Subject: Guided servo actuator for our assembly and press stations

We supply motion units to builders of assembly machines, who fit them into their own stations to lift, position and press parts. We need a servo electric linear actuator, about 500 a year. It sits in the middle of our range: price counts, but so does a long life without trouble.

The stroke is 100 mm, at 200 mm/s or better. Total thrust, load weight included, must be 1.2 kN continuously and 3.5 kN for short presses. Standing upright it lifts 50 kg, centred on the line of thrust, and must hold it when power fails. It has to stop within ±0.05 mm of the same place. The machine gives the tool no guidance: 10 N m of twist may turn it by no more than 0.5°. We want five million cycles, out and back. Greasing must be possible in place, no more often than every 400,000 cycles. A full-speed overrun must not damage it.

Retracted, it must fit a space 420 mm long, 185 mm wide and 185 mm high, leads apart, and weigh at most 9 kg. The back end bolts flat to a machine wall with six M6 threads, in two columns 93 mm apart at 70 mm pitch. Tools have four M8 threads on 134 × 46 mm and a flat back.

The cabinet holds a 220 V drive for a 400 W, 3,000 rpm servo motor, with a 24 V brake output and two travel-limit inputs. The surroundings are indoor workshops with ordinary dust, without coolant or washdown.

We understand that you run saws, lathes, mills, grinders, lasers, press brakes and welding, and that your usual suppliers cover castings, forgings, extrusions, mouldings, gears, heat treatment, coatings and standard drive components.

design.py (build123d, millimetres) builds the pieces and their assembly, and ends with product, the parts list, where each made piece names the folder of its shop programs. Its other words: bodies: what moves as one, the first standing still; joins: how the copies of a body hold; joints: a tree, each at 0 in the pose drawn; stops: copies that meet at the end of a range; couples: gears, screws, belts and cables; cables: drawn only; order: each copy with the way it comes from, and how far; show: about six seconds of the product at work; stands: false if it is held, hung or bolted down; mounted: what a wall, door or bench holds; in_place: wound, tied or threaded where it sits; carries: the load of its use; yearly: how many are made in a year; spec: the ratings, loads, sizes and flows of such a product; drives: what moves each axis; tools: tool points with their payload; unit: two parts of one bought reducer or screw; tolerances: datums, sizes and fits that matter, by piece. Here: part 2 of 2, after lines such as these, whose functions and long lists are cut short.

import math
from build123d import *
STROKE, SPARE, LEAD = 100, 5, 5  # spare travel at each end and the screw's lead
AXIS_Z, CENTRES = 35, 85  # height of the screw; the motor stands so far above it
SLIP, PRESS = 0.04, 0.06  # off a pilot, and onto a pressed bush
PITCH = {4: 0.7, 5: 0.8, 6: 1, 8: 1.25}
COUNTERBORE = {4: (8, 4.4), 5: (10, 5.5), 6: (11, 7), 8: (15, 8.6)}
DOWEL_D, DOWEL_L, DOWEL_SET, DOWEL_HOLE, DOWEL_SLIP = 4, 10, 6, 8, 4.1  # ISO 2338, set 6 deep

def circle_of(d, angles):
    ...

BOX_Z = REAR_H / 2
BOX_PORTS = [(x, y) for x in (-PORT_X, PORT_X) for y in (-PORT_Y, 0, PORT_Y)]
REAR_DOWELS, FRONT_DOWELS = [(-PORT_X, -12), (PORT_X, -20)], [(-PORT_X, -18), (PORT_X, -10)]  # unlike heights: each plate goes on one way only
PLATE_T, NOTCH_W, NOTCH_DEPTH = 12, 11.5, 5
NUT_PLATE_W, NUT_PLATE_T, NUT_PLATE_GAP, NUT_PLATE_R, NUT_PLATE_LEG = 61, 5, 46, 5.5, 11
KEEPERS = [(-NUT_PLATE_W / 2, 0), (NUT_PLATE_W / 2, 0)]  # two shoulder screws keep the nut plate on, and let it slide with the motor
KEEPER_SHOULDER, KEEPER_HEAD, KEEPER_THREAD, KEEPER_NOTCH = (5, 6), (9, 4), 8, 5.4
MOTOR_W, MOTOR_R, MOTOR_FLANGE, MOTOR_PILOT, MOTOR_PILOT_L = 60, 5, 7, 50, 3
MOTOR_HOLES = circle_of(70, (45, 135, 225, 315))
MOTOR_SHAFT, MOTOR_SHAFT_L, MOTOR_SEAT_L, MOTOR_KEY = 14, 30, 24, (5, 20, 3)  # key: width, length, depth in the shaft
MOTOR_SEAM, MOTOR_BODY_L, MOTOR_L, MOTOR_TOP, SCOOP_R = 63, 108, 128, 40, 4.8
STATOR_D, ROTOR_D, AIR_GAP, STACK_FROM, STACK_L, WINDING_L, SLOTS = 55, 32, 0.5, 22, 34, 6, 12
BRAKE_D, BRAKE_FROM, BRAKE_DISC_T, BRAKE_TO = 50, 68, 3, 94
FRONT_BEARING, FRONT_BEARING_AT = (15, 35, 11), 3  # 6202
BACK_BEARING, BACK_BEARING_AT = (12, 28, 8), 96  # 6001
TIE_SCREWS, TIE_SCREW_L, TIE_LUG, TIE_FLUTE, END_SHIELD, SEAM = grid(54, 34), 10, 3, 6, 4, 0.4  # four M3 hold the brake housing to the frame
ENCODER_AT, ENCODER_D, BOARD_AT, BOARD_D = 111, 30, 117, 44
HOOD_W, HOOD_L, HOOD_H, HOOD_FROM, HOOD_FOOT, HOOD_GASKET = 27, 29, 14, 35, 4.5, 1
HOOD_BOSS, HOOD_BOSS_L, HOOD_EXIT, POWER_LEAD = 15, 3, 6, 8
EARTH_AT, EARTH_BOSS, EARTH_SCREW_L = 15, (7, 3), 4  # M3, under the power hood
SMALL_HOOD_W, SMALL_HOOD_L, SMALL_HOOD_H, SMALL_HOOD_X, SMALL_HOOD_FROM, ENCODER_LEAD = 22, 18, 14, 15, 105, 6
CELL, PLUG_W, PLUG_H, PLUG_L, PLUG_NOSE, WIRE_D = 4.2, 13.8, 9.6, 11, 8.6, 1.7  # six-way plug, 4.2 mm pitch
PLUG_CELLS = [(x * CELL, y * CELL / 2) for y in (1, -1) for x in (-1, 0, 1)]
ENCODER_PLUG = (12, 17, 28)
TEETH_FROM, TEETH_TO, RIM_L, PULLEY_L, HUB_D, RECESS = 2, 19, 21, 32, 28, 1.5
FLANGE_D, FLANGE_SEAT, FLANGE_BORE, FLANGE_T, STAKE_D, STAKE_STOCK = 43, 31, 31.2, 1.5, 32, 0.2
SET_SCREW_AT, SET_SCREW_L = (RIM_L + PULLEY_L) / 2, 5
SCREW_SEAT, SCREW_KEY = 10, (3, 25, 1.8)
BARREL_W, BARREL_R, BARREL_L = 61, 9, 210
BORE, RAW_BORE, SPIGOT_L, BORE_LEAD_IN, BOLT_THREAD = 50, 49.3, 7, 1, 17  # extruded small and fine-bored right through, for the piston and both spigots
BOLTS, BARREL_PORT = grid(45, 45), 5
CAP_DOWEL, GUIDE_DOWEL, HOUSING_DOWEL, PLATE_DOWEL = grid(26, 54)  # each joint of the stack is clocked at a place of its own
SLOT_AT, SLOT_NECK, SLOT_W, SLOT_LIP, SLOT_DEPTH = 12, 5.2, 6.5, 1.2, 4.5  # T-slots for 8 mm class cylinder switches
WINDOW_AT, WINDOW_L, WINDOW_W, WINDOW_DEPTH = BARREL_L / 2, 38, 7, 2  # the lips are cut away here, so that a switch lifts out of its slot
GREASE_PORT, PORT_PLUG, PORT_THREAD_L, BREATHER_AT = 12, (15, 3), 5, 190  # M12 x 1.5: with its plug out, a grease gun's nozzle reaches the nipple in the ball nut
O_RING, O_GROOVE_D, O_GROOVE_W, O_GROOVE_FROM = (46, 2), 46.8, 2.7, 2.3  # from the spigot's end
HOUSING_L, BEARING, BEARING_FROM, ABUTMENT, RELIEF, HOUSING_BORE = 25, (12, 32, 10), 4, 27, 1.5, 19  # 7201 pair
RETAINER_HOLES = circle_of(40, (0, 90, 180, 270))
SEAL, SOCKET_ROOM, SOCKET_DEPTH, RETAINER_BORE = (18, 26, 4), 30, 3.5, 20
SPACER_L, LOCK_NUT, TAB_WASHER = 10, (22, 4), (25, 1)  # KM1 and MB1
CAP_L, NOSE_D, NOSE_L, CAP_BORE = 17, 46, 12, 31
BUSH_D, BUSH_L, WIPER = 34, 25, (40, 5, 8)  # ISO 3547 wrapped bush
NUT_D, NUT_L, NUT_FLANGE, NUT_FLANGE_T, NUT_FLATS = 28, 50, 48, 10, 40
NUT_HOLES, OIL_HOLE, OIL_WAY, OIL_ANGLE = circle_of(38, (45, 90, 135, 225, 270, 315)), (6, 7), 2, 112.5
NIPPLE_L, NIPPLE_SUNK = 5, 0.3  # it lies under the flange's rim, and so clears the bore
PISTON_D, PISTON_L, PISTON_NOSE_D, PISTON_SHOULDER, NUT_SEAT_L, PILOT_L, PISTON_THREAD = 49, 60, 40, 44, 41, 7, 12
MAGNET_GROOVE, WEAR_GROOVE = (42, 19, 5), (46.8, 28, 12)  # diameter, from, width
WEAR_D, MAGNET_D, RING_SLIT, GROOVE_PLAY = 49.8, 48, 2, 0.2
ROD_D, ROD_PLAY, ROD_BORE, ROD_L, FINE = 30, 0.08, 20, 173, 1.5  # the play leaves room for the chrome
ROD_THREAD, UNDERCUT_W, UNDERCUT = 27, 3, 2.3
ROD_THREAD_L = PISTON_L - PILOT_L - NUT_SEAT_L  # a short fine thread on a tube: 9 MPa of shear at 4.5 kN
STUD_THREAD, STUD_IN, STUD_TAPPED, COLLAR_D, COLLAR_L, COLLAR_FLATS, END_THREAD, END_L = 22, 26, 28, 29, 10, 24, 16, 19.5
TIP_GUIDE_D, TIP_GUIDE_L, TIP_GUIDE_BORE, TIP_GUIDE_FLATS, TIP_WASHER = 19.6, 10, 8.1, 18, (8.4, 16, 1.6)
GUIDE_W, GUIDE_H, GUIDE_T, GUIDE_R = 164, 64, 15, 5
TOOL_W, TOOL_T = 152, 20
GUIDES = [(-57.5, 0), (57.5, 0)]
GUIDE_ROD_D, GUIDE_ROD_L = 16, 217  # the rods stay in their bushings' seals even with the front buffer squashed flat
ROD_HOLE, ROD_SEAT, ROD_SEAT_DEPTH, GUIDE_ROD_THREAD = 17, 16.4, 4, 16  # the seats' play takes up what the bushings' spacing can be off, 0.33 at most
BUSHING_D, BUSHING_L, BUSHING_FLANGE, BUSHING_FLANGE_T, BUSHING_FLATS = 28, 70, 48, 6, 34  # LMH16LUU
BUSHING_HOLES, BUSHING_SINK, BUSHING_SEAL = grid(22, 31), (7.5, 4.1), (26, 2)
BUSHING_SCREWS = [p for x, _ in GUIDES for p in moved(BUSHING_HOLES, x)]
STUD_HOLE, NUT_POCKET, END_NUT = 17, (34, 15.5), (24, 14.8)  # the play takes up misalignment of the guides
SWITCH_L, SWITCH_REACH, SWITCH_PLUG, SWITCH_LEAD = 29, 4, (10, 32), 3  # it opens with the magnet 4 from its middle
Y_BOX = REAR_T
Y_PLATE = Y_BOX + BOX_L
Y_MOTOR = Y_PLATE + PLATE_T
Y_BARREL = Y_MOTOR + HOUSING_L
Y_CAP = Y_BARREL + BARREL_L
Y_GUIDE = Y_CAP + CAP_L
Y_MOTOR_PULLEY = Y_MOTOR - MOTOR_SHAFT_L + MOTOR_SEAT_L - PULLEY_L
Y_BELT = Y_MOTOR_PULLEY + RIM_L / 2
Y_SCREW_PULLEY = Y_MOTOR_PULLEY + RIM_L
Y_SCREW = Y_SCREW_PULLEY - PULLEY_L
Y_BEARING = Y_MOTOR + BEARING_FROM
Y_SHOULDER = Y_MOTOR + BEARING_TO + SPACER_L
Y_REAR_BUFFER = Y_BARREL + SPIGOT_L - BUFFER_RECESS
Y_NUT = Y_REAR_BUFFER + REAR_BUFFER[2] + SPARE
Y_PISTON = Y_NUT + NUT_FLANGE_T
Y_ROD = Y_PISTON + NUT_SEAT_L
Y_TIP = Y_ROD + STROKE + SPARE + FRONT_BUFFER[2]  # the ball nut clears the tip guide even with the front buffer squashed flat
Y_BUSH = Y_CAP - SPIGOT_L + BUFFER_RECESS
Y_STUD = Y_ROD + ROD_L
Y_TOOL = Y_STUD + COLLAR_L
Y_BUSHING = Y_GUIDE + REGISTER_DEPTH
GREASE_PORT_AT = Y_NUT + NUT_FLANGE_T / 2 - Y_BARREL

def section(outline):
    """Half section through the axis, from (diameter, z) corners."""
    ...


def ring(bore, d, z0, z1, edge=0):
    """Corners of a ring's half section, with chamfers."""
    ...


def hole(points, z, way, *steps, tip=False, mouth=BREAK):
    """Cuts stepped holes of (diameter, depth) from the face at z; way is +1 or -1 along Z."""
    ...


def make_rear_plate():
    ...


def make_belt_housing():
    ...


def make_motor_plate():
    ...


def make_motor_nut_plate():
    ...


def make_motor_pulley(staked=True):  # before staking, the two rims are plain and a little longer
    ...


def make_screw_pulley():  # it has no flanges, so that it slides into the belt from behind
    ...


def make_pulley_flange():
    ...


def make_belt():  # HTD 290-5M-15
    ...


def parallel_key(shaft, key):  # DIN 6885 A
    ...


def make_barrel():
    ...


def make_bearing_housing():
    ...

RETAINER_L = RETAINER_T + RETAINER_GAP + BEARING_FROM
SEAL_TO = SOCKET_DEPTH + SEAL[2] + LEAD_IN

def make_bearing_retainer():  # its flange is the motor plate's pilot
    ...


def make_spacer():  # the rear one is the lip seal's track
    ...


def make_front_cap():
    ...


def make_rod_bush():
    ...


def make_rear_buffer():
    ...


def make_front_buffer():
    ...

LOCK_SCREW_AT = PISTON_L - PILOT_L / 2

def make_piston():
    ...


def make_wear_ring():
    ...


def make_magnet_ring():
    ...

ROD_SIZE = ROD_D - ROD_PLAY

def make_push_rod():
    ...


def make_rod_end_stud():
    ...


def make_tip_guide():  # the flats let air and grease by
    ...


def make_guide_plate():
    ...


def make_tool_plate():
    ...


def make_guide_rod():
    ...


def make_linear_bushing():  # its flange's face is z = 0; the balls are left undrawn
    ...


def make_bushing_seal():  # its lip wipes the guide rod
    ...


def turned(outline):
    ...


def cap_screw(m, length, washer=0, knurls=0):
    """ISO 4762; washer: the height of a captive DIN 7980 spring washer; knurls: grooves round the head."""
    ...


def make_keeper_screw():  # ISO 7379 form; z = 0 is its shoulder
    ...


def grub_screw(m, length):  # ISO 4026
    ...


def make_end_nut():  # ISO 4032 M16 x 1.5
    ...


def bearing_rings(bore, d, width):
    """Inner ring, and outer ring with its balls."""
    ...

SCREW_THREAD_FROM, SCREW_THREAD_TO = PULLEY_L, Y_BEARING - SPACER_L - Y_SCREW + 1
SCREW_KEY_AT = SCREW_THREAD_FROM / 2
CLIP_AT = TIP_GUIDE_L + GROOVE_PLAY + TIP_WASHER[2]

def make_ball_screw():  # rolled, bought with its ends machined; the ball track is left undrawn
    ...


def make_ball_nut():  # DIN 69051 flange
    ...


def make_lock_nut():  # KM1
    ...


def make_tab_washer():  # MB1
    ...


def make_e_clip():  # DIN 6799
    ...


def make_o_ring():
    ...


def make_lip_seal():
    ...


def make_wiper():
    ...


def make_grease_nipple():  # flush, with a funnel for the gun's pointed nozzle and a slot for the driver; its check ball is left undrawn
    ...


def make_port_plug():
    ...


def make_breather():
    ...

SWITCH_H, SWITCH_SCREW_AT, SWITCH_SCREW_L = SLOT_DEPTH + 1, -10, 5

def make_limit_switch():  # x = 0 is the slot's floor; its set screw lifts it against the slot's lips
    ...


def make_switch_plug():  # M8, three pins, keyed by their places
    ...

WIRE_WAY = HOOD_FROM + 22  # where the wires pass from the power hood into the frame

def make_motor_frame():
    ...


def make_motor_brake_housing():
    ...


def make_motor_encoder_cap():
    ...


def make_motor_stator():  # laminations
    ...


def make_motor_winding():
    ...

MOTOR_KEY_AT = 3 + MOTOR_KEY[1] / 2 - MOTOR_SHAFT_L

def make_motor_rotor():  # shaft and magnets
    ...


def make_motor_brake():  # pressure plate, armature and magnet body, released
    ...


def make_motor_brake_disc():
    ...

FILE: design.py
def make_encoder_disc():
    return turned([(8, ENCODER_AT - 3), (14, ENCODER_AT - 3), (14, ENCODER_AT), (ENCODER_D, ENCODER_AT), (ENCODER_D, ENCODER_AT + 1), (8, ENCODER_AT + 1)])


def make_encoder_board():  # on three posts, with its read head and chips
    with BuildPart() as board:
        with BuildSketch(Plane.XY.offset(BOARD_AT)):
            Circle(BOARD_D / 2)
        extrude(amount=1.6)
        with BuildSketch(Plane.XY.offset(BOARD_AT)):
            with PolarLocations(BOARD_D / 2 - 3, 3, start_angle=-90):
                Circle(2)
        extrude(amount=MOTOR_BODY_L - BOARD_AT)
        with Locations((11, 0, BOARD_AT - 2)):
            Box(7, 8, 4)
        with Locations((0, 0, BOARD_AT + 2.3), (0, -13, BOARD_AT + 2.3), (11, 9, BOARD_AT + 2.3)):
            Box(8, 7, 1.4)
    return board.part


def hood(width, length, high, lead, boss, exit_at):
    """A cable hood: it stands on y = 0 and its lead leaves toward -Z."""
    top = Plane.XZ.offset(-high)
    corners = [(x * (width / 2 - 1), z) for x in (-1, 1) for z in (2, length - 2)]
    with BuildPart() as part:
        with BuildSketch(Plane.YZ):
            Polygon((0, 0), (high, 0), (high, 0.76 * length), (HOOD_FOOT, length - 1), (0, length - 1), align=None)
        extrude(amount=width / 2, both=True)
        fillet(part.edges().group_by(Axis.Y)[-1], 0.6)
        with BuildSketch(top):  # screw recesses
            with Locations(*corners):
                RectangleRounded(5.6, 5.6, 2)
        extrude(amount=high - HOOD_FOOT, mode=Mode.SUBTRACT)
        with BuildSketch(Plane.XZ):  # gasket
            with Locations((0, length / 2)):
                RectangleRounded(width + 2 - 2 * SEAM, length, 1.5)
        extrude(amount=-HOOD_GASKET)
        with BuildSketch(Plane.XZ.offset(-HOOD_GASKET)):
            with Locations((0, length / 2)):
                RectangleRounded(width + 2, length, 1.5)
        extrude(amount=HOOD_GASKET - HOOD_FOOT)
        with BuildSketch(Plane.XZ.offset(-HOOD_FOOT)):  # screw heads
            with Locations(*corners):
                Circle(1.8)
                Rectangle(2, 0.5, mode=Mode.SUBTRACT)
                Rectangle(0.5, 2, mode=Mode.SUBTRACT)
        extrude(amount=-1.4)
        with BuildSketch():
            with Locations((0, exit_at)):
                Circle(boss / 2)
            Rectangle(width, boss, align=(Align.CENTER, Align.MAX), mode=Mode.SUBTRACT)
        extrude(amount=-HOOD_BOSS_L)
        fillet(part.faces().sort_by(Axis.Z)[0].edges().filter_by(GeomType.CIRCLE), 1)
        with BuildSketch(Plane.YZ):
            Polygon((0, 2), (high - 2, 2), (high - 2, 0.72 * length), (HOOD_FOOT - 1, length - 2.5), (0, length - 2.5), align=None)
        extrude(amount=width / 2 - 5.5, both=True, mode=Mode.SUBTRACT)
        hole([(0, exit_at)], -HOOD_BOSS_L, 1, (lead, HOOD_BOSS_L + 3), mouth=0)
        with BuildSketch(top):
            with Locations((0, 0.38 * length)):
                Circle(1.2)
        extrude(amount=0.4, mode=Mode.SUBTRACT)
    return part.part


def make_power_hood():
    return hood(HOOD_W, HOOD_L, HOOD_H, POWER_LEAD, HOOD_BOSS, HOOD_EXIT)


def make_encoder_hood():
    return hood(SMALL_HOOD_W, SMALL_HOOD_L, SMALL_HOOD_H, ENCODER_LEAD, ENCODER_LEAD + 5, HOOD_EXIT + 2)


def make_power_plug():
    with BuildPart() as plug:
        with BuildSketch():
            Rectangle(PLUG_W, PLUG_H)
        extrude(amount=PLUG_L)
        with BuildSketch(Plane.XY.offset(PLUG_L)):  # square noses
            with Locations(*PLUG_CELLS):
                Rectangle(CELL - 0.6, CELL - 0.6)
        extrude(amount=PLUG_NOSE)
        with BuildSketch():  # wire entries
            with Locations(*PLUG_CELLS):
                Rectangle(CELL - 0.7, CELL - 0.7)
        extrude(amount=5, mode=Mode.SUBTRACT)
        with Locations((-2, -PLUG_H / 2 - 1, 8), (2, -PLUG_H / 2 - 1, 8)):  # latch on two legs
            Box(1, 2, 2)
        with Locations((0, -PLUG_H / 2 - 2.6, 9)):
            Box(5.4, 1.2, 14)
    return plug.part


def make_lead_sleeve():
    return turned([(POWER_LEAD, 0), (POWER_LEAD + 0.9, 0), (POWER_LEAD + 0.9, 9), (POWER_LEAD - 1.2, 12), (POWER_LEAD - 1.2, 19), (POWER_LEAD - 2, 19), (POWER_LEAD - 2, 11.7), (POWER_LEAD, 8.8)])


def make_encoder_plug():
    wide, high, length = ENCODER_PLUG
    with BuildPart() as plug:
        with BuildSketch():
            RectangleRounded(wide, high, 1)
        extrude(amount=length - 8)
        with BuildSketch(Plane.XY.offset(length - 8)) as nose:
            Rectangle(wide - 4, high - 5)
            chamfer(nose.vertices().group_by(Axis.Y)[-1], 2)
        extrude(amount=8)
        revolve(section(ring(ENCODER_LEAD, ENCODER_LEAD + 2.5, -2, 0)), Axis.Z)
    return plug.part


# ---------------------------------------------------------------- places
MOTOR_Z = AXIS_Z + CENTRES


def forward(y, z=AXIS_Z):
    """A piece whose Z points along the stroke."""
    return Location(Plane((0, y, z), x_dir=(-1, 0, 0), z_dir=(0, 1, 0)))


def backward(y, z=AXIS_Z):
    return forward(y, z) * Rot(0, 180, 0)


def at_each(place, points, part, flip=False):
    return [place * Pos(x, y) * Rot(0, 180 * flip, 0) * part for x, y in points]


def radial(place, z, angle, radius):
    """A screw or fitting that points at the axis."""
    return place * Rot(0, 0, angle) * Pos(radius, 0, z) * Rot(0, 90, 0)


def spot(place, x=0, y=0, z=0):
    return [round(v, 2) for v in (place * Pos(x, y, z)).position]


def heading(place):
    return [round(v, 3) for v in Plane(place).z_dir]


def lead(d, finish, points, start, end):
    """A cable on the frame through points, leaving along start and arriving along end."""
    ways = [start, *((Vector(*b) - Vector(*m)).normalized() + (Vector(*m) - Vector(*a)).normalized() for a, m, b in zip(points, points[1:], points[2:])), end]
    return {"d": d, "finish": finish, "through": [["frame", list(p), [round(v, 3) for v in Vector(*w).normalized()]] for p, w in zip(points, ways)]}


MOTOR = forward(Y_MOTOR, MOTOR_Z)
MOTOR_PULLEY, SCREW_PULLEY = forward(Y_MOTOR_PULLEY, MOTOR_Z), backward(Y_SCREW_PULLEY) * Rot(0, 0, 180)
NUT_TURN = Rot(0, 0, 180 - OIL_ANGLE)
OIL_MOUTH = radial(Location(), NUT_FLANGE_T / 2, OIL_ANGLE, NUT_FLANGE / 2)  # on the ball nut
PISTON = forward(Y_PISTON) * NUT_TURN
PISTON_LOCK = radial(PISTON, LOCK_SCREW_AT, 0, ROD_SIZE / 2 + SET_SCREW_L)
POWER_HOOD = MOTOR * Pos(0, MOTOR_W / 2, HOOD_FROM)
EARTH_STUD = POWER_HOOD * Pos(0, EARTH_BOSS[1], EARTH_AT) * Rot(-90, 0, 0)
ENCODER_HOOD = MOTOR * Pos(-SMALL_HOOD_X, MOTOR_W / 2, SMALL_HOOD_FROM)
SLEEVE = Location(Plane((17, -52.5, 82), z_dir=(0.03, -0.06, -1)))
POWER_PLUG = Location(Plane((29.5, -53.5, 46), x_dir=(-13, 4, -8), z_dir=(8, 2, -12)))
ENCODER_PLUG_AT = Location(Plane((109, 60, 26), x_dir=(-8, 2, 8), z_dir=(-3, 8, -5)))
Y_MAGNET = Y_PISTON + MAGNET_GROOVE[1] + MAGNET_GROOVE[2] / 2
SWITCH_PAST = SPARE / 2 + SWITCH_REACH
SWITCHES = [forward(y) * Pos(SLOT_DEPTH - BARREL_W / 2, side * SLOT_AT) for y, side in ((Y_MAGNET - SWITCH_PAST, -1), (Y_MAGNET + STROKE + SWITCH_PAST, 1))]
SWITCH_PLUGS = [Location(Plane((x, Y_MOTOR, SWITCH_PLUG[0] / 2), z_dir=(0, -1, 0))) for x in (50, 62)]

if __name__ == "__main__":
    dowel = turned([(0, 0), (DOWEL_D - 1, 0), (DOWEL_D, 0.5), (DOWEL_D, DOWEL_L - 0.5), (DOWEL_D - 1, DOWEL_L), (0, DOWEL_L)])
    flange, spacer, o_ring, set_screw = make_pulley_flange(), make_spacer(), make_o_ring(), grub_screw(4, SET_SCREW_L)
    bolt, small_screw, switch, switch_plug = cap_screw(6, 40), cap_screw(4, 12), make_limit_switch(), make_switch_plug()
    switch_screw = grub_screw(3, SWITCH_SCREW_L)
    inner_ring, outer_ring = bearing_rings(*BEARING)
    front_inner, front_outer = bearing_rings(*FRONT_BEARING)
    back_inner, back_outer = bearing_rings(*BACK_BEARING)
    stands = DOWEL_L - DOWEL_SET
    o_ring_at = SPIGOT_L - O_GROOVE_FROM - O_GROOVE_W / 2
    assembly = Compound(children=[
        forward(0, BOX_Z) * make_rear_plate(),  # Rear plate-1
        *at_each(forward(COUNTERBORE[5][1], BOX_Z), BOX_PORTS, cap_screw(5, 16), True),  # Rear screw
        forward(Y_BOX, BOX_Z) * make_belt_housing(),  # Belt housing-1
        forward(Y_PLATE, BOX_Z) * make_motor_plate(),  # Motor plate-1
        *at_each(forward(Y_MOTOR - NOTCH_DEPTH, BOX_Z), BOX_PORTS, cap_screw(6, 20, 1.6, 30)),  # Housing screw
        *at_each(forward(Y_BOX - stands, BOX_Z), REAR_DOWELS, dowel),  # Dowel
        *at_each(forward(Y_PLATE - DOWEL_SET, BOX_Z), FRONT_DOWELS, dowel),  # Dowel
        forward(Y_MOTOR - stands) * Pos(PLATE_DOWEL) * dowel,  # Dowel-5
        forward(Y_BARREL - DOWEL_SET) * Pos(HOUSING_DOWEL) * dowel,  # Dowel-6
        forward(Y_CAP - stands) * Pos(CAP_DOWEL) * dowel,  # Dowel-7
        forward(Y_GUIDE - DOWEL_SET) * Pos(GUIDE_DOWEL) * dowel,  # Dowel-8
        forward(Y_PLATE - NUT_PLATE_T, MOTOR_Z) * make_motor_nut_plate(),  # Motor nut plate-1
        *at_each(forward(Y_PLATE, MOTOR_Z), KEEPERS, make_keeper_screw(), True),  # Keeper screw, thread lock
        *at_each(forward(Y_MOTOR + MOTOR_FLANGE, MOTOR_Z), MOTOR_HOLES, cap_screw(5, 25, 1.2)),  # Motor screw
        MOTOR * make_motor_frame(),  # Motor frame-1
        MOTOR * make_motor_stator(),  # Motor stator-1
        MOTOR * make_motor_winding(),  # Motor winding-1
        MOTOR * make_motor_rotor(),  # Motor rotor-1
        MOTOR * Pos(0, 0, FRONT_BEARING_AT) * front_inner,  # Motor front bearing inner ring-1
        MOTOR * Pos(0, 0, FRONT_BEARING_AT) * front_outer,  # Motor front bearing outer ring-1
        MOTOR * Pos(0, 0, BACK_BEARING_AT) * back_inner,  # Motor back bearing inner ring-1
        MOTOR * Pos(0, 0, BACK_BEARING_AT) * back_outer,  # Motor back bearing outer ring-1
        MOTOR * make_motor_brake_housing(),  # Motor brake housing-1
        *at_each(MOTOR * Pos(0, 0, MOTOR_SEAM + TIE_LUG), TIE_SCREWS, cap_screw(3, TIE_SCREW_L)),  # Motor tie screw
        MOTOR * make_motor_brake(),  # Motor brake-1
        MOTOR * make_motor_brake_disc(),  # Motor brake disc-1
        MOTOR * make_encoder_disc(),  # Encoder disc-1
        MOTOR * make_encoder_board(),  # Encoder board-1
        MOTOR * make_motor_encoder_cap(),  # Encoder cap-1
        EARTH_STUD * cap_screw(3, EARTH_SCREW_L),  # Earth screw-1
        POWER_HOOD * make_power_hood(),  # Power hood-1
        ENCODER_HOOD * make_encoder_hood(),  # Encoder hood-1
        SLEEVE * make_lead_sleeve(),  # Lead sleeve-1
        POWER_PLUG * make_power_plug(),  # Power plug-1
        ENCODER_PLUG_AT * make_encoder_plug(),  # Encoder plug-1
        MOTOR * Pos(0, 0, MOTOR_KEY_AT) * parallel_key(MOTOR_SHAFT, MOTOR_KEY),  # Motor key-1
        MOTOR_PULLEY * make_motor_pulley(),  # Motor pulley-1
        SCREW_PULLEY * make_screw_pulley(),  # Screw pulley-1
        *[MOTOR_PULLEY * Pos(0, 0, z) * flange for z in (TEETH_FROM - FLANGE_T, TEETH_TO)],  # Pulley flange
        radial(MOTOR_PULLEY, SET_SCREW_AT, 0, MOTOR_SHAFT / 2 + MOTOR_KEY[0] - MOTOR_KEY[2] + SET_SCREW_L) * set_screw,  # Set screw, thread lock-1
        radial(MOTOR_PULLEY, SET_SCREW_AT, 90, MOTOR_SHAFT / 2 + SET_SCREW_L) * set_screw,  # Set screw, thread lock-2
        radial(SCREW_PULLEY, SET_SCREW_AT, 0, SCREW_SEAT / 2 + SCREW_KEY[0] - SCREW_KEY[2] + SET_SCREW_L) * set_screw,  # Set screw, thread lock-3
        radial(SCREW_PULLEY, SET_SCREW_AT, 90, SCREW_SEAT / 2 + SET_SCREW_L) * set_screw,  # Set screw, thread lock-4
        PISTON_LOCK * set_screw,  # Set screw, thread lock-5
        forward(Y_BELT, AXIS_Z + CENTRES / 2) * make_belt(),  # Belt-1
        forward(Y_SCREW) * make_ball_screw(),  # Ball screw-1
        forward(Y_SCREW + SCREW_KEY_AT) * parallel_key(SCREW_SEAT, SCREW_KEY),  # Screw key-1
        forward(Y_BEARING - SPACER_L - TAB_WASHER[1] - LOCK_NUT[1]) * make_lock_nut(),  # Lock nut-1
        forward(Y_BEARING - SPACER_L - TAB_WASHER[1]) * make_tab_washer(),  # Tab washer-1
        *[forward(y) * spacer for y in (Y_BEARING - SPACER_L, Y_SHOULDER - SPACER_L)],  # Spacer
        *[forward(Y_BEARING + k * BEARING[2]) * inner_ring for k in (0, 1)],  # Screw bearing inner ring
        *[forward(Y_BEARING + k * BEARING[2]) * outer_ring for k in (0, 1)],  # Screw bearing outer ring
        forward(Y_BEARING - RETAINER_L) * make_bearing_retainer(),  # Bearing retainer-1
        *at_each(forward(Y_BEARING - RETAINER_L + COUNTERBORE[4][1]), RETAINER_HOLES, small_screw, True),  # Retainer screw, thread lock
        forward(Y_BEARING - RETAINER_L + SEAL_TO - SEAL[2]) * make_lip_seal(),  # Lip seal-1
        forward(Y_MOTOR) * make_bearing_housing(),  # Bearing housing-1
        forward(Y_REAR_BUFFER) * make_rear_buffer(),  # Rear buffer-1
        *[forward(y) * o_ring for y in (Y_BARREL + o_ring_at, Y_CAP - o_ring_at)],  # O-ring
        forward(Y_BARREL) * make_barrel(),  # Barrel-1
        *at_each(forward(Y_PLATE + COUNTERBORE[6][1]), BOLTS, bolt, True),  # Barrel bolt
        *at_each(forward(Y_GUIDE + GUIDE_T - COUNTERBORE[6][1]), BOLTS, bolt),  # Barrel bolt
        radial(forward(Y_BARREL), GREASE_PORT_AT, 180, BARREL_W / 2) * make_port_plug(),  # Grease port plug-1
        radial(forward(Y_BARREL), BREATHER_AT, 180, BARREL_W / 2) * make_breather(),  # Breather-1
        *[place * switch for place in SWITCHES],  # Limit switch
        *[radial(place, SWITCH_SCREW_AT, 180, SWITCH_SCREW_L) * switch_screw for place in SWITCHES],  # Switch screw
        *[place * switch_plug for place in SWITCH_PLUGS],  # Switch plug
        forward(Y_CAP) * make_front_cap(),  # Front cap-1
        forward(Y_BUSH) * make_rod_bush(),  # Rod bush-1
        backward(Y_BUSH) * make_front_buffer(),  # Front buffer-1
        forward(Y_GUIDE + NOSE_L - WIPER[1]) * make_wiper(),  # Wiper-1
        forward(Y_NUT) * NUT_TURN * make_ball_nut(),  # Ball nut-1
        forward(Y_NUT) * NUT_TURN * OIL_MOUTH * Pos(0, 0, -NIPPLE_SUNK) * make_grease_nipple(),  # Grease nipple-1
        *at_each(forward(Y_NUT) * NUT_TURN, NUT_HOLES, cap_screw(5, 20), True),  # Nut screw, thread lock
        PISTON * make_piston(),  # Piston-1
        forward(Y_PISTON + MAGNET_GROOVE[1]) * make_magnet_ring(),  # Magnet ring-1
        forward(Y_PISTON + WEAR_GROOVE[1] + GROOVE_PLAY / 2) * make_wear_ring(),  # Wear ring-1
        forward(Y_ROD) * make_push_rod(),  # Push rod-1
        forward(Y_TIP + GROOVE_PLAY / 2) * make_tip_guide(),  # Tip guide-1
        forward(Y_TIP + CLIP_AT - TIP_WASHER[2]) * turned(ring(*TIP_WASHER[:2], 0, TIP_WASHER[2])),  # Tip washer-1
        forward(Y_TIP + CLIP_AT) * make_e_clip(),  # Tip clip-1
        forward(Y_STUD) * make_rod_end_stud(),  # Rod end stud-1
        forward(Y_GUIDE) * make_guide_plate(),  # Guide plate-1
        *at_each(backward(Y_BUSHING), GUIDES, make_linear_bushing()),  # Linear bushing
        *at_each(backward(Y_BUSHING - BUSHING_L + BUSHING_SEAL[1]), GUIDES, make_bushing_seal()),  # Bushing seal
        *at_each(backward(Y_BUSHING - BUSHING_FLANGE_T + BUSHING_SINK[1]), BUSHING_SCREWS, small_screw),  # Bushing screw
        *at_each(forward(Y_TOOL + ROD_SEAT_DEPTH - GUIDE_ROD_L), GUIDES, make_guide_rod()),  # Guide rod
        forward(Y_TOOL) * make_tool_plate(),  # Tool plate-1
        *at_each(forward(Y_TOOL + TOOL_T - COUNTERBORE[8][1]), GUIDES, cap_screw(8, 20)),  # Guide rod screw, thread lock
        forward(Y_TOOL + TOOL_T - NUT_POCKET[1]) * make_end_nut(),  # Rod end nut, thread lock-1
    ])

FRONT, REAR, RIGHT, LEFT, ABOVE, BELOW = [0, 1, 0], [0, -1, 0], [1, 0, 0], [-1, 0, 0], [0, 0, 1], [0, 0, -1]
SERVO = "AC servo motor 60 mm frame 220 V 400 W 1.27 N m 3000 rpm with 24 V brake 1.3 N m, 17-bit absolute encoder and leads"
SCREW_SET = "ball screw SFU1605-4 C7, 16 mm, lead 5, ends machined"
THRUST_BEARING = "angular contact ball bearing 7201 B 12x32x10, matched pair"
BUSHING = "linear ball bushing LMH16LUU"
SWITCH = "magnetic cylinder switch for T-slot, 5 to 30 V, normally closed, with lead and M8 plug"
BLACK, BRIGHT = "black anodised", "aluminium"


def made(name, material, finish, **more):
    return {name: {"folder": name.lower().replace(" ", "_"), "material": material, "finish": finish, **more}}


def bought(name, what, finish, material=None, grams=None, **more):
    return {name: {"bought": what, "finish": finish, **({"material": material, "grams": grams} if material else {}), **more}}


def thread(male, d, pitch, z0, z1):
    return {"male": male, "d": d, "pitch": pitch, "from": [0, 0, z0], "to": [0, 0, z1]}


def copies(name, first, last):
    return [f"{name}-{k}" for k in range(first, last + 1)]


def put(what, way=None, travel=0):
    return {"put": [what] if isinstance(what, str) else what, **({"from": way, "travel": travel} if way else {})}


MOTOR_PARTS = {  # finish, material, grams
    "Motor frame": ("black paint", "aluminium A380", 235), "Motor stator": ("steel", "electrical steel M400-50A", 290), "Motor winding": ("copper", "copper", 190),
    "Motor rotor": ("steel", "steel C45", 350), "Motor front bearing inner ring": ("steel", "bearing steel 100Cr6", 13), "Motor front bearing outer ring": ("steel", "bearing steel 100Cr6", 32),
    "Motor back bearing inner ring": ("steel", "bearing steel 100Cr6", 6), "Motor back bearing outer ring": ("steel", "bearing steel 100Cr6", 15),
    "Motor brake housing": ("black paint", "aluminium A380", 165), "Motor brake": ("zinc steel", "steel C45", 270), "Motor brake disc": ("brown plastic", "phenolic laminate", 8),
    "Encoder disc": ("stainless steel", "stainless steel 304", 6), "Encoder board": ("green plastic", "FR4", 8), "Encoder cap": ("black paint", "aluminium A380", 38),
    "Motor tie screw": ("zinc steel", "bolt steel 23MnB4", 1), "Earth screw": ("zinc steel", "bolt steel 23MnB4", 1),
    "Power hood": ("black plastic", "PBT-GF30 V0", 10), "Encoder hood": ("black plastic", "PBT-GF30 V0", 6), "Lead sleeve": ("black rubber", "rubber", 1),
    "Power plug": ("black plastic", "PA6 V0", 4), "Encoder plug": ("black plastic", "PA6 V0", 8)}
MOTOR_TURNING = ["Motor rotor-1", "Motor front bearing inner ring-1", "Motor back bearing inner ring-1", "Motor brake disc-1", "Encoder disc-1"]
POWER_WIRES = ["brown", "white", "red", "blue", "yellow", "green"]

# Supply: the servo drive stands in the cabinet, behind a 6 A breaker and the stop button's contactor, which cuts motor and brake supply together.
#   220 V three-phase from the drive, 2.6 A rated and 7.8 A peak: power plug (9 A a pin), 8 mm lead, red, white and yellow wires to the winding; green is earth, to a screw on the frame.
#   24 V 0.3 A from the drive's brake output: brown and blue wires of the same lead, to the brake's coil.
#   5 V 0.1 A and the serial pair from the drive's encoder input: encoder plug, 6 mm lead, to the encoder board.
#   24 V 20 mA from the drive's two travel inhibit inputs: M8 plugs, 3 mm leads, to the normally closed limit switches.
cables = [
    lead(POWER_LEAD, "black rubber", [spot(POWER_HOOD, 0, HOOD_EXIT, 4), (1.5, 72, 168), (2, 43, 176.5), (2.5, 17, 180.5), (3, -16, 176), (6, -37, 159), (12, -48.5, 130),
                                      (15.5, -50.5, 105), spot(SLEEVE), spot(SLEEVE, z=8)], REAR, heading(SLEEVE)),
    *[lead(WIRE_D, f"{colour} plastic", [spot(SLEEVE, x, y, 10), spot(SLEEVE, x, y, 19), spot(POWER_PLUG, 0.7 * cell[0] + 1, cell[1] - 1.5, -6), spot(POWER_PLUG, *cell, 4.5)], heading(SLEEVE), heading(POWER_PLUG))
      for colour, cell, (x, y) in zip(POWER_WIRES, PLUG_CELLS, circle_of(3.8, range(0, 360, 60)))],
    lead(3, "black plastic", [spot(POWER_HOOD, -2, HOOD_EXIT, 4), spot(POWER_HOOD, -5.8, HOOD_EXIT, EARTH_AT), spot(MOTOR, -4, STATOR_D / 2 - 2.5, WIRE_WAY + 1)], FRONT, BELOW),  # the three phases as one
    lead(WIRE_D, "green plastic", [spot(POWER_HOOD, 0, HOOD_EXIT + 2.5, 4), spot(EARTH_STUD, 0, 2.7, 0.9)], FRONT, FRONT),
    lead(1.5, "blue plastic", [spot(POWER_HOOD, 2, HOOD_EXIT, 4), spot(POWER_HOOD, 5.8, HOOD_EXIT - 1, EARTH_AT), spot(MOTOR, 4, MOTOR_W / 2 + 1, WIRE_WAY - 1), spot(MOTOR, 4, STATOR_D / 2 - 1.4, MOTOR_SEAM), spot(MOTOR, 4, BRAKE_D / 2 - 1, BRAKE_FROM)], FRONT, FRONT),  # the brake's pair as one
    lead(ENCODER_LEAD, "black rubber", [spot(ENCODER_HOOD, 0, HOOD_EXIT + 2, 3), (24, 152, 159.5), (29.5, 130, 156.5), (42, 92, 151), (54.5, 61, 143), (86, 38, 113), (103, 38, 91), (113, 39.5, 70), (117, 45, 44),
                                        spot(ENCODER_PLUG_AT)], REAR, heading(ENCODER_PLUG_AT)),
    lead(2, "black plastic", [spot(ENCODER_HOOD, 0, HOOD_EXIT + 2, 3), spot(ENCODER_HOOD, 0, 1, BOARD_AT - 3 - SMALL_HOOD_FROM), spot(MOTOR, -SMALL_HOOD_X, 14, BOARD_AT - 0.5)], FRONT, [0, 0.5, -1]),
    lead(SWITCH_LEAD, "black rubber", [spot(SWITCHES[0], -2.5, 0, -SWITCH_L / 2), (40, 100, 17), spot(SWITCH_PLUGS[0])], REAR, REAR),
    lead(SWITCH_LEAD, "black rubber", [*(spot(SWITCHES[1], -2.5, 0, -SWITCH_L / 2 - run) for run in (0, 80, 95)), (38, 122, 46), (54, 100, 26), spot(SWITCH_PLUGS[1])], REAR, REAR),  # along its slot
]

product = {
    "name": "Servo electric cylinder, folded, with guide rods",
    "yearly": 500,
    "pieces": {
        **made("Rear plate", "aluminium 6061-T6", BLACK),
        **made("Belt housing", "aluminium 6063-T6", "black paint"),  # a textured powder coat
        **made("Motor plate", "aluminium 6061-T6", BLACK),
        **made("Motor nut plate", "mild steel S235", "zinc steel"),
        **made("Motor pulley", "aluminium 6061-T6", BRIGHT, set=True),
        **made("Screw pulley", "aluminium 6061-T6", BRIGHT),
        **made("Pulley flange", "aluminium 5052-H32", BRIGHT),
        **made("Bearing housing", "aluminium 6061-T6", BLACK),
        **made("Bearing retainer", "steel C45", "blackened steel"),
        **made("Spacer", "steel C45", "steel"),
        **made("Barrel", "aluminium 6063-T6", BRIGHT),
        **made("Front cap", "aluminium 6061-T6", BRIGHT),
        **made("Rear buffer", "TPU", "#c8962e plastic"),
        **made("Front buffer", "TPU", "#c8962e plastic"),
        # Both threads of the push rod are set with thread lock: they carry the ball nut's torque to the guide rods
        **made("Piston", "aluminium 6061-T6", BRIGHT, threads=[thread(False, ROD_THREAD, FINE, NUT_SEAT_L, PISTON_L - PILOT_L)]),
        **made("Push rod", "steel C45", "chrome", threads=[thread(True, ROD_THREAD, FINE, 0, ROD_THREAD_L - UNDERCUT_W), thread(False, STUD_THREAD, FINE, ROD_L - STUD_TAPPED, ROD_L)]),
        **made("Rod end stud", "steel C45", "zinc steel", threads=[thread(True, STUD_THREAD, FINE, -STUD_IN, -UNDERCUT_W), thread(True, END_THREAD, FINE, COLLAR_L + UNDERCUT_W, COLLAR_L + END_L)]),
        **made("Tip guide", "acetal (POM)", "white plastic"),
        **made("Guide plate", "aluminium 6061-T6", BLACK),
        **made("Tool plate", "aluminium 6061-T6", BLACK),
        **made("Guide rod", "hardened shaft steel", "chrome"),
        **{name: bought(name, SERVO, *data)[name] for name, data in MOTOR_PARTS.items()},
        **bought("Ball screw", SCREW_SET, "steel", "alloy steel 42CrMo4", 336, threads=[thread(True, BEARING[0], 1, SCREW_THREAD_FROM, SCREW_THREAD_TO)]),

        **bought("Ball nut", SCREW_SET, "steel", "case-hardening steel 16MnCr5", 220,
                 threads=[{"male": False, "d": OIL_HOLE[0], "pitch": 1, "from": spot(OIL_MOUTH), "to": spot(OIL_MOUTH, z=-OIL_HOLE[1])}]),
        **bought("Screw bearing inner ring", THRUST_BEARING, "steel", "bearing steel 100Cr6", 10),
        **bought("Screw bearing outer ring", THRUST_BEARING, "steel", "bearing steel 100Cr6", 27),
        **bought("Linear bushing", BUSHING, "nickel", "bearing steel 100Cr6", 200),
        **bought("Bushing seal", BUSHING, "black rubber", "rubber NBR", 1),
        **bought("Belt", "toothed belt HTD 290-5M-15, 5 mm pitch, glass cord", "black rubber", "rubber CR", 17),
        **bought("Motor key", "parallel key DIN 6885 A 5x5x20", "steel", "steel C45", 4),
        **bought("Screw key", "parallel key DIN 6885 A 3x3x25", "steel", "steel C45", 2),
        **bought("Lock nut", "lock nut KM1 M12x1", "blackened steel", "steel C45", 7, threads=[thread(False, BEARING[0], 1, 0, LOCK_NUT[1])]),
        **bought("Tab washer", "tab washer MB1", "steel", "steel DC01", 2),
        **bought("Lip seal", "rotary shaft seal 18x26x4 NBR", "black rubber", "rubber NBR", 2),
        **bought("Rod bush", "dry plain bush ISO 3547 30x34x25, steel-backed, PTFE-lined", "bronze", "steel DC01", 37),
        **bought("Wiper", "double-lip rod wiper 30x40x5/8, polyurethane in a steel case", "blue plastic", "TPU", 8),
        **bought("Wear ring", "piston guide ring 50x47x12, bronze-filled PTFE, slit", "#6b5a45 plastic", "PTFE", 8, flexible=True),
        **bought("O-ring", "ORING 46x2", "black rubber"),
        **bought("Magnet ring", "rubber-bonded ferrite magnet ring 48x42x5, slit", "dark grey rubber", "rubber NBR", 8),  # filled with ferrite
        **bought("Limit switch", SWITCH, "black plastic", "PA6", 5,  # worked through the barrel's wall by the magnet ring, half way into the spare travel
                 threads=[{"male": False, "d": 3, "pitch": 0.5, "from": [-SWITCH_H, 0, SWITCH_SCREW_AT], "to": [-GROOVE_PLAY, 0, SWITCH_SCREW_AT]}]),
        **bought("Switch plug", SWITCH, "black plastic", "PA6", 5),
        **bought("Switch screw", "ISO4026 M3x5", "zinc steel"),
        **bought("Grease nipple", "flush grease nipple M6 taper, slotted, funnel as DIN 3405", "brass", "brass C360", 1, threads=[thread(True, OIL_HOLE[0], 1, -NIPPLE_L, 0)]),
        **bought("Grease port plug", "blanking plug M12x1.5 with sealing ring, nickel-plated brass", "nickel", "brass C360", 7, threads=[thread(True, GREASE_PORT, FINE, -PORT_THREAD_L, 0)]),
        **bought("Breather", "sintered breather plug M6", "brass", "brass C360", 3, threads=[thread(True, 6, 1, -PORT_THREAD_L, 0)]),
        **bought("Keeper screw, thread lock", "socket shoulder screw 5x6 M4", "blackened steel", "bolt steel 23MnB4", 3, threads=[thread(True, 4, PITCH[4], -KEEPER_THREAD, 0)]),
        **bought("Housing screw", "socket cap screw M6x20 8.8 with captive spring washer", "zinc steel", "bolt steel 23MnB4", 7, threads=[thread(True, 6, 1, -18.4, 0)]),
        **bought("Motor screw", "socket cap screw M5x25 8.8 with captive spring washer", "zinc steel", "bolt steel 23MnB4", 6, threads=[thread(True, 5, 0.8, -23.8, 0)]),
        **bought("Rear screw", "ISO4762 M5x16", "blackened steel"),
        **bought("Barrel bolt", "ISO4762 M6x40", "blackened steel"),
        **bought("Retainer screw, thread lock", "ISO4762 M4x12", "blackened steel"),
        **bought("Bushing screw", "ISO4762 M4x12", "blackened steel"),
        **bought("Nut screw, thread lock", "ISO4762 M5x20", "blackened steel"),
        **bought("Guide rod screw, thread lock", "ISO4762 M8x20", "blackened steel"),
        **bought("Set screw, thread lock", "ISO4026 M4x5", "blackened steel"),
        **bought("Rod end nut, thread lock", "ISO4032 M16x1.5", "zinc steel"),
        **bought("Tip washer", "ISO7089 M8", "zinc steel"),
        **bought("Tip clip", "DIN6799 7", "blackened steel"),
        **bought("Dowel", "ISO2338 4x10", "steel"),  # m6 in reamed H7, and captive between two blind holes
    },
    "bodies": {  # the tip guide is free on its journal, and the belt runs round
        "frame": ["Rear plate-1"],
        "slide": ["Ball nut-1", "Grease nipple-1", *copies("Nut screw, thread lock", 1, 6), "Piston-1", "Magnet ring-1", "Wear ring-1", "Set screw, thread lock-5", "Push rod-1", "Rod end stud-1", "Tool plate-1", "Rod end nut, thread lock-1",
                  *copies("Guide rod", 1, 2), *copies("Guide rod screw, thread lock", 1, 2)],
        "screw": ["Ball screw-1", "Screw key-1", "Screw pulley-1", *copies("Set screw, thread lock", 3, 4), "Lock nut-1", "Tab washer-1", *copies("Spacer", 1, 2),
                  *copies("Screw bearing inner ring", 1, 2), "Tip guide-1", "Tip washer-1", "Tip clip-1"],
        "rotor": [*MOTOR_TURNING, "Motor key-1", "Motor pulley-1", *copies("Pulley flange", 1, 2), *copies("Set screw, thread lock", 1, 2)],
    },
    "joins": [
        *[[f"Dowel-{k}", host, "press"] for k, host in enumerate(4 * ["Belt housing-1"] + 2 * ["Bearing housing-1"] + 2 * ["Front cap-1"], 1)],
        *[["Motor pulley-1", flange, "stake"] for flange in copies("Pulley flange", 1, 2)],
        ["Rod bush-1", "Front cap-1", "press"], ["Wiper-1", "Front cap-1", "press"], ["Front buffer-1", "Front cap-1", "snap"],
        ["Rear buffer-1", "Bearing housing-1", "snap"], ["Lip seal-1", "Bearing retainer-1", "press"],
        *[[f"Bushing seal-{k}", f"Linear bushing-{k}", "press"] for k in (1, 2)],
    ],
    "joints": [
        {"name": "stroke", "type": "slide", "on": "frame", "moves": "slide", "at": [0, Y_TOOL, AXIS_Z], "axis": FRONT, "range": [-SPARE, STROKE + SPARE]},
        {"name": "screw", "type": "hinge", "on": "frame", "moves": "screw", "at": [0, Y_BEARING + BEARING[2], AXIS_Z], "axis": FRONT},
        {"name": "motor", "type": "hinge", "on": "frame", "moves": "rotor", "at": [0, Y_MOTOR, MOTOR_Z], "axis": FRONT},
    ],
    "stops": [{"joint": "stroke", "at": -SPARE, "between": ["Ball nut-1", "Rear buffer-1"]}, {"joint": "stroke", "at": STROKE + SPARE, "between": ["Piston-1", "Front buffer-1"]}],
    "couples": [
        {"follows": "screw", "drive": "stroke", "ratio": -360 / LEAD, "between": ["Ball screw-1", "Ball nut-1"], "unit": True},
        {"follows": "motor", "drive": "screw", "between": ["Motor pulley-1", "Screw pulley-1"], "belt": "Belt-1", "ratio": 1},
    ],
    # 1.27 N m rated and 3.8 peak, through belt and screw at 85 %; 3000 rpm
    "drives": [{"joint": "stroke", "by": ["Motor stator-1", "Motor rotor-1"], "rated": 1350, "peak": 4050, "speed": 250, "brake": True}],
    "tools": [{"on": "Tool plate-1", "at": [0, Y_TOOL + TOOL_T, AXIS_Z + NUT_POCKET[0] / 2 + 1], "payload_kg": 50}],
    "tolerances": {"Barrel": {"features": [{"at": [BORE / 2, 0, BARREL_L / 2], "size": "H8", "ra": 0.8}]},
                   "Bearing housing": {"features": [{"at": [(BORE - SLIP) / 2, 0, HOUSING_L + 1], "size": "h8"}]},
                   "Front cap": {"features": [{"at": [BUSH_D / 2, 0, CAP_L / 2], "size": "H7"}, {"at": [(BORE - SLIP) / 2, 0, -1], "size": "h8"}]}},
    "cables": cables,
    "order": [
        {"group": "retainer", "steps": [put("Bearing retainer-1"), put("Lip seal-1", REAR, 12)]},
        {"group": "piston", "steps": [put("Piston-1"), {"put": ["Magnet ring-1", "Wear ring-1"], "in_place": "opened"}]},
        {"group": "push rod", "steps": [put("Push rod-1"), put("Rod end stud-1", FRONT, 30)]},  # tightened with the rod in a split clamp
        {"group": "screw set", "steps": [
            put(["Ball screw-1", "Ball nut-1"]), put("Grease nipple-1", RIGHT, 10), put("Tip guide-1", FRONT, 20), put("Tip washer-1", FRONT, 10), put("Tip clip-1", RIGHT, 15), put("@piston", FRONT, 170),
            put(copies("Nut screw, thread lock", 1, 6), REAR, 25), put("@push rod", FRONT, 130), put("Set screw, thread lock-5", heading(PISTON_LOCK), 12), put("Spacer-2", REAR, 90)]},
        {"group": "front cap", "steps": [
            put("Front cap-1"), put("Rod bush-1", REAR, 40), put("Front buffer-1", REAR, 10), put("Wiper-1", FRONT, 10), put("O-ring-2", REAR, 10), put("Dowel-7", REAR, 15), put("Dowel-8", FRONT, 20)]},
        {"group": "motor pulley", "steps": [put("Motor pulley-1"), put("Pulley flange-1", REAR, 5), put("Pulley flange-2", FRONT, 15)]},
        {"group": "motor", "steps": [
            put([*(f"{name}-1" for name in MOTOR_PARTS), *copies("Motor tie screw", 2, 4)]), put("Motor key-1", LEFT, 8), put("@motor pulley", REAR, 30), put("Set screw, thread lock-1", LEFT, 15), put("Set screw, thread lock-2", ABOVE, 15)]},
        {"group": "belt housing", "steps": [put("Belt housing-1"), put(copies("Dowel", 1, 2), REAR, 10), put(copies("Dowel", 3, 4), FRONT, 10)]},
        put("Bearing housing-1"), put("Dowel-5", REAR, 10), put("Dowel-6", FRONT, 15), put("Rear buffer-1", FRONT, 10), put("O-ring-1", FRONT, 10),
        put(["Screw bearing inner ring-2", "Screw bearing outer ring-2"], REAR, 30), put(["Screw bearing inner ring-1", "Screw bearing outer ring-1"], REAR, 20),
        put("@retainer", REAR, 10), put(copies("Retainer screw, thread lock", 1, 4), REAR, 18),
        put("@screw set", FRONT, 95), put("Spacer-1", REAR, 60), put("Tab washer-1", REAR, 50), put("Lock nut-1", REAR, 50),  # the washer's tab is bent once the nut is tight
        put("Barrel-1", FRONT, 285), put("Motor plate-1", REAR, 55), put(copies("Barrel bolt", 1, 4), REAR, 50),
        put("Motor nut plate-1", REAR, 30), put(copies("Keeper screw, thread lock", 1, 2), REAR, 20), {"put": ["@motor"], "path": [[0, 45, 0], [0, 0, 150]]},
        put(copies("Motor screw", 1, 4), FRONT, 150),  # left loose, with the motor slid down
        put("Screw key-1", LEFT, 8),
        {"put": ["Belt-1"], "in_place": "wound"},  # an endless belt: it passes over the motor pulley's flange while the ball screw's end is bare
        put("Screw pulley-1", REAR, 40), put("Set screw, thread lock-3", LEFT, 15), put("Set screw, thread lock-4", BELOW, 15),  # the pulley slides into the slack belt
        # A wedge between barrel and motor lifts the motor until a span of the belt rings at 240 Hz (100 N), and stays there while the motor's screws are tightened
        put("@belt housing", REAR, 45), put(copies("Housing screw", 1, 6), FRONT, 260), put("Rear plate-1", REAR, 10), put(copies("Rear screw", 1, 6), REAR, 25),
        put("Breather-1", RIGHT, 10), put("@front cap", FRONT, 90), put("Guide plate-1", FRONT, 55), put(copies("Barrel bolt", 5, 8), FRONT, 50),
        put(["Linear bushing-1", "Bushing seal-1"], REAR, 15), put(["Linear bushing-2", "Bushing seal-2"], REAR, 15), put(copies("Bushing screw", 1, 8), REAR, 80),
        put(copies("Guide rod", 1, 2), FRONT, 200), put("Tool plate-1", FRONT, 25),
        put(copies("Guide rod screw, thread lock", 1, 2), FRONT, 32),  # tightened retracted, where the bushings set the rods' spacing
        # The rod is turned by its flats until a setting pin in the grease port drops into the nipple's funnel; the rod end nut then fixes that angle, and the plug takes the pin's place
        put("Rod end nut, thread lock-1", FRONT, 20), put("Grease port plug-1", RIGHT, 10),
        # Each switch drops in at its window and slides along the slot; its plug follows on the lead
        *[{"put": [f"Limit switch-{k}", f"Switch plug-{k}"], "path": [[0, Y_BARREL + WINDOW_AT - spot(place)[1], 0], [60, 0, 0]]} for k, place in enumerate(SWITCHES, 1)],
        put(copies("Switch screw", 1, 2), RIGHT, 10),
    ],
    "show": [
        {"move": {"stroke": 85}, "seconds": 1.2}, {"move": {"stroke": STROKE}, "seconds": 1, "steady": True}, {"move": {"stroke": 0}, "seconds": 1.4},
        {"move": {"stroke": 60}, "seconds": 1.2}, {"move": {"stroke": 0}, "seconds": 1.2}],
    "stands": False,
    "mounted": ["Rear plate-1"],
    "carries": [{"on": ["Tool plate-1"], "newtons": 4500, "way": way} for way in (REAR, FRONT)],
    "spec": {"grams": 8000,
             "size": [GUIDE_W, None, None], "volts": 220, "watts": 400, "rpm": 3000},
}
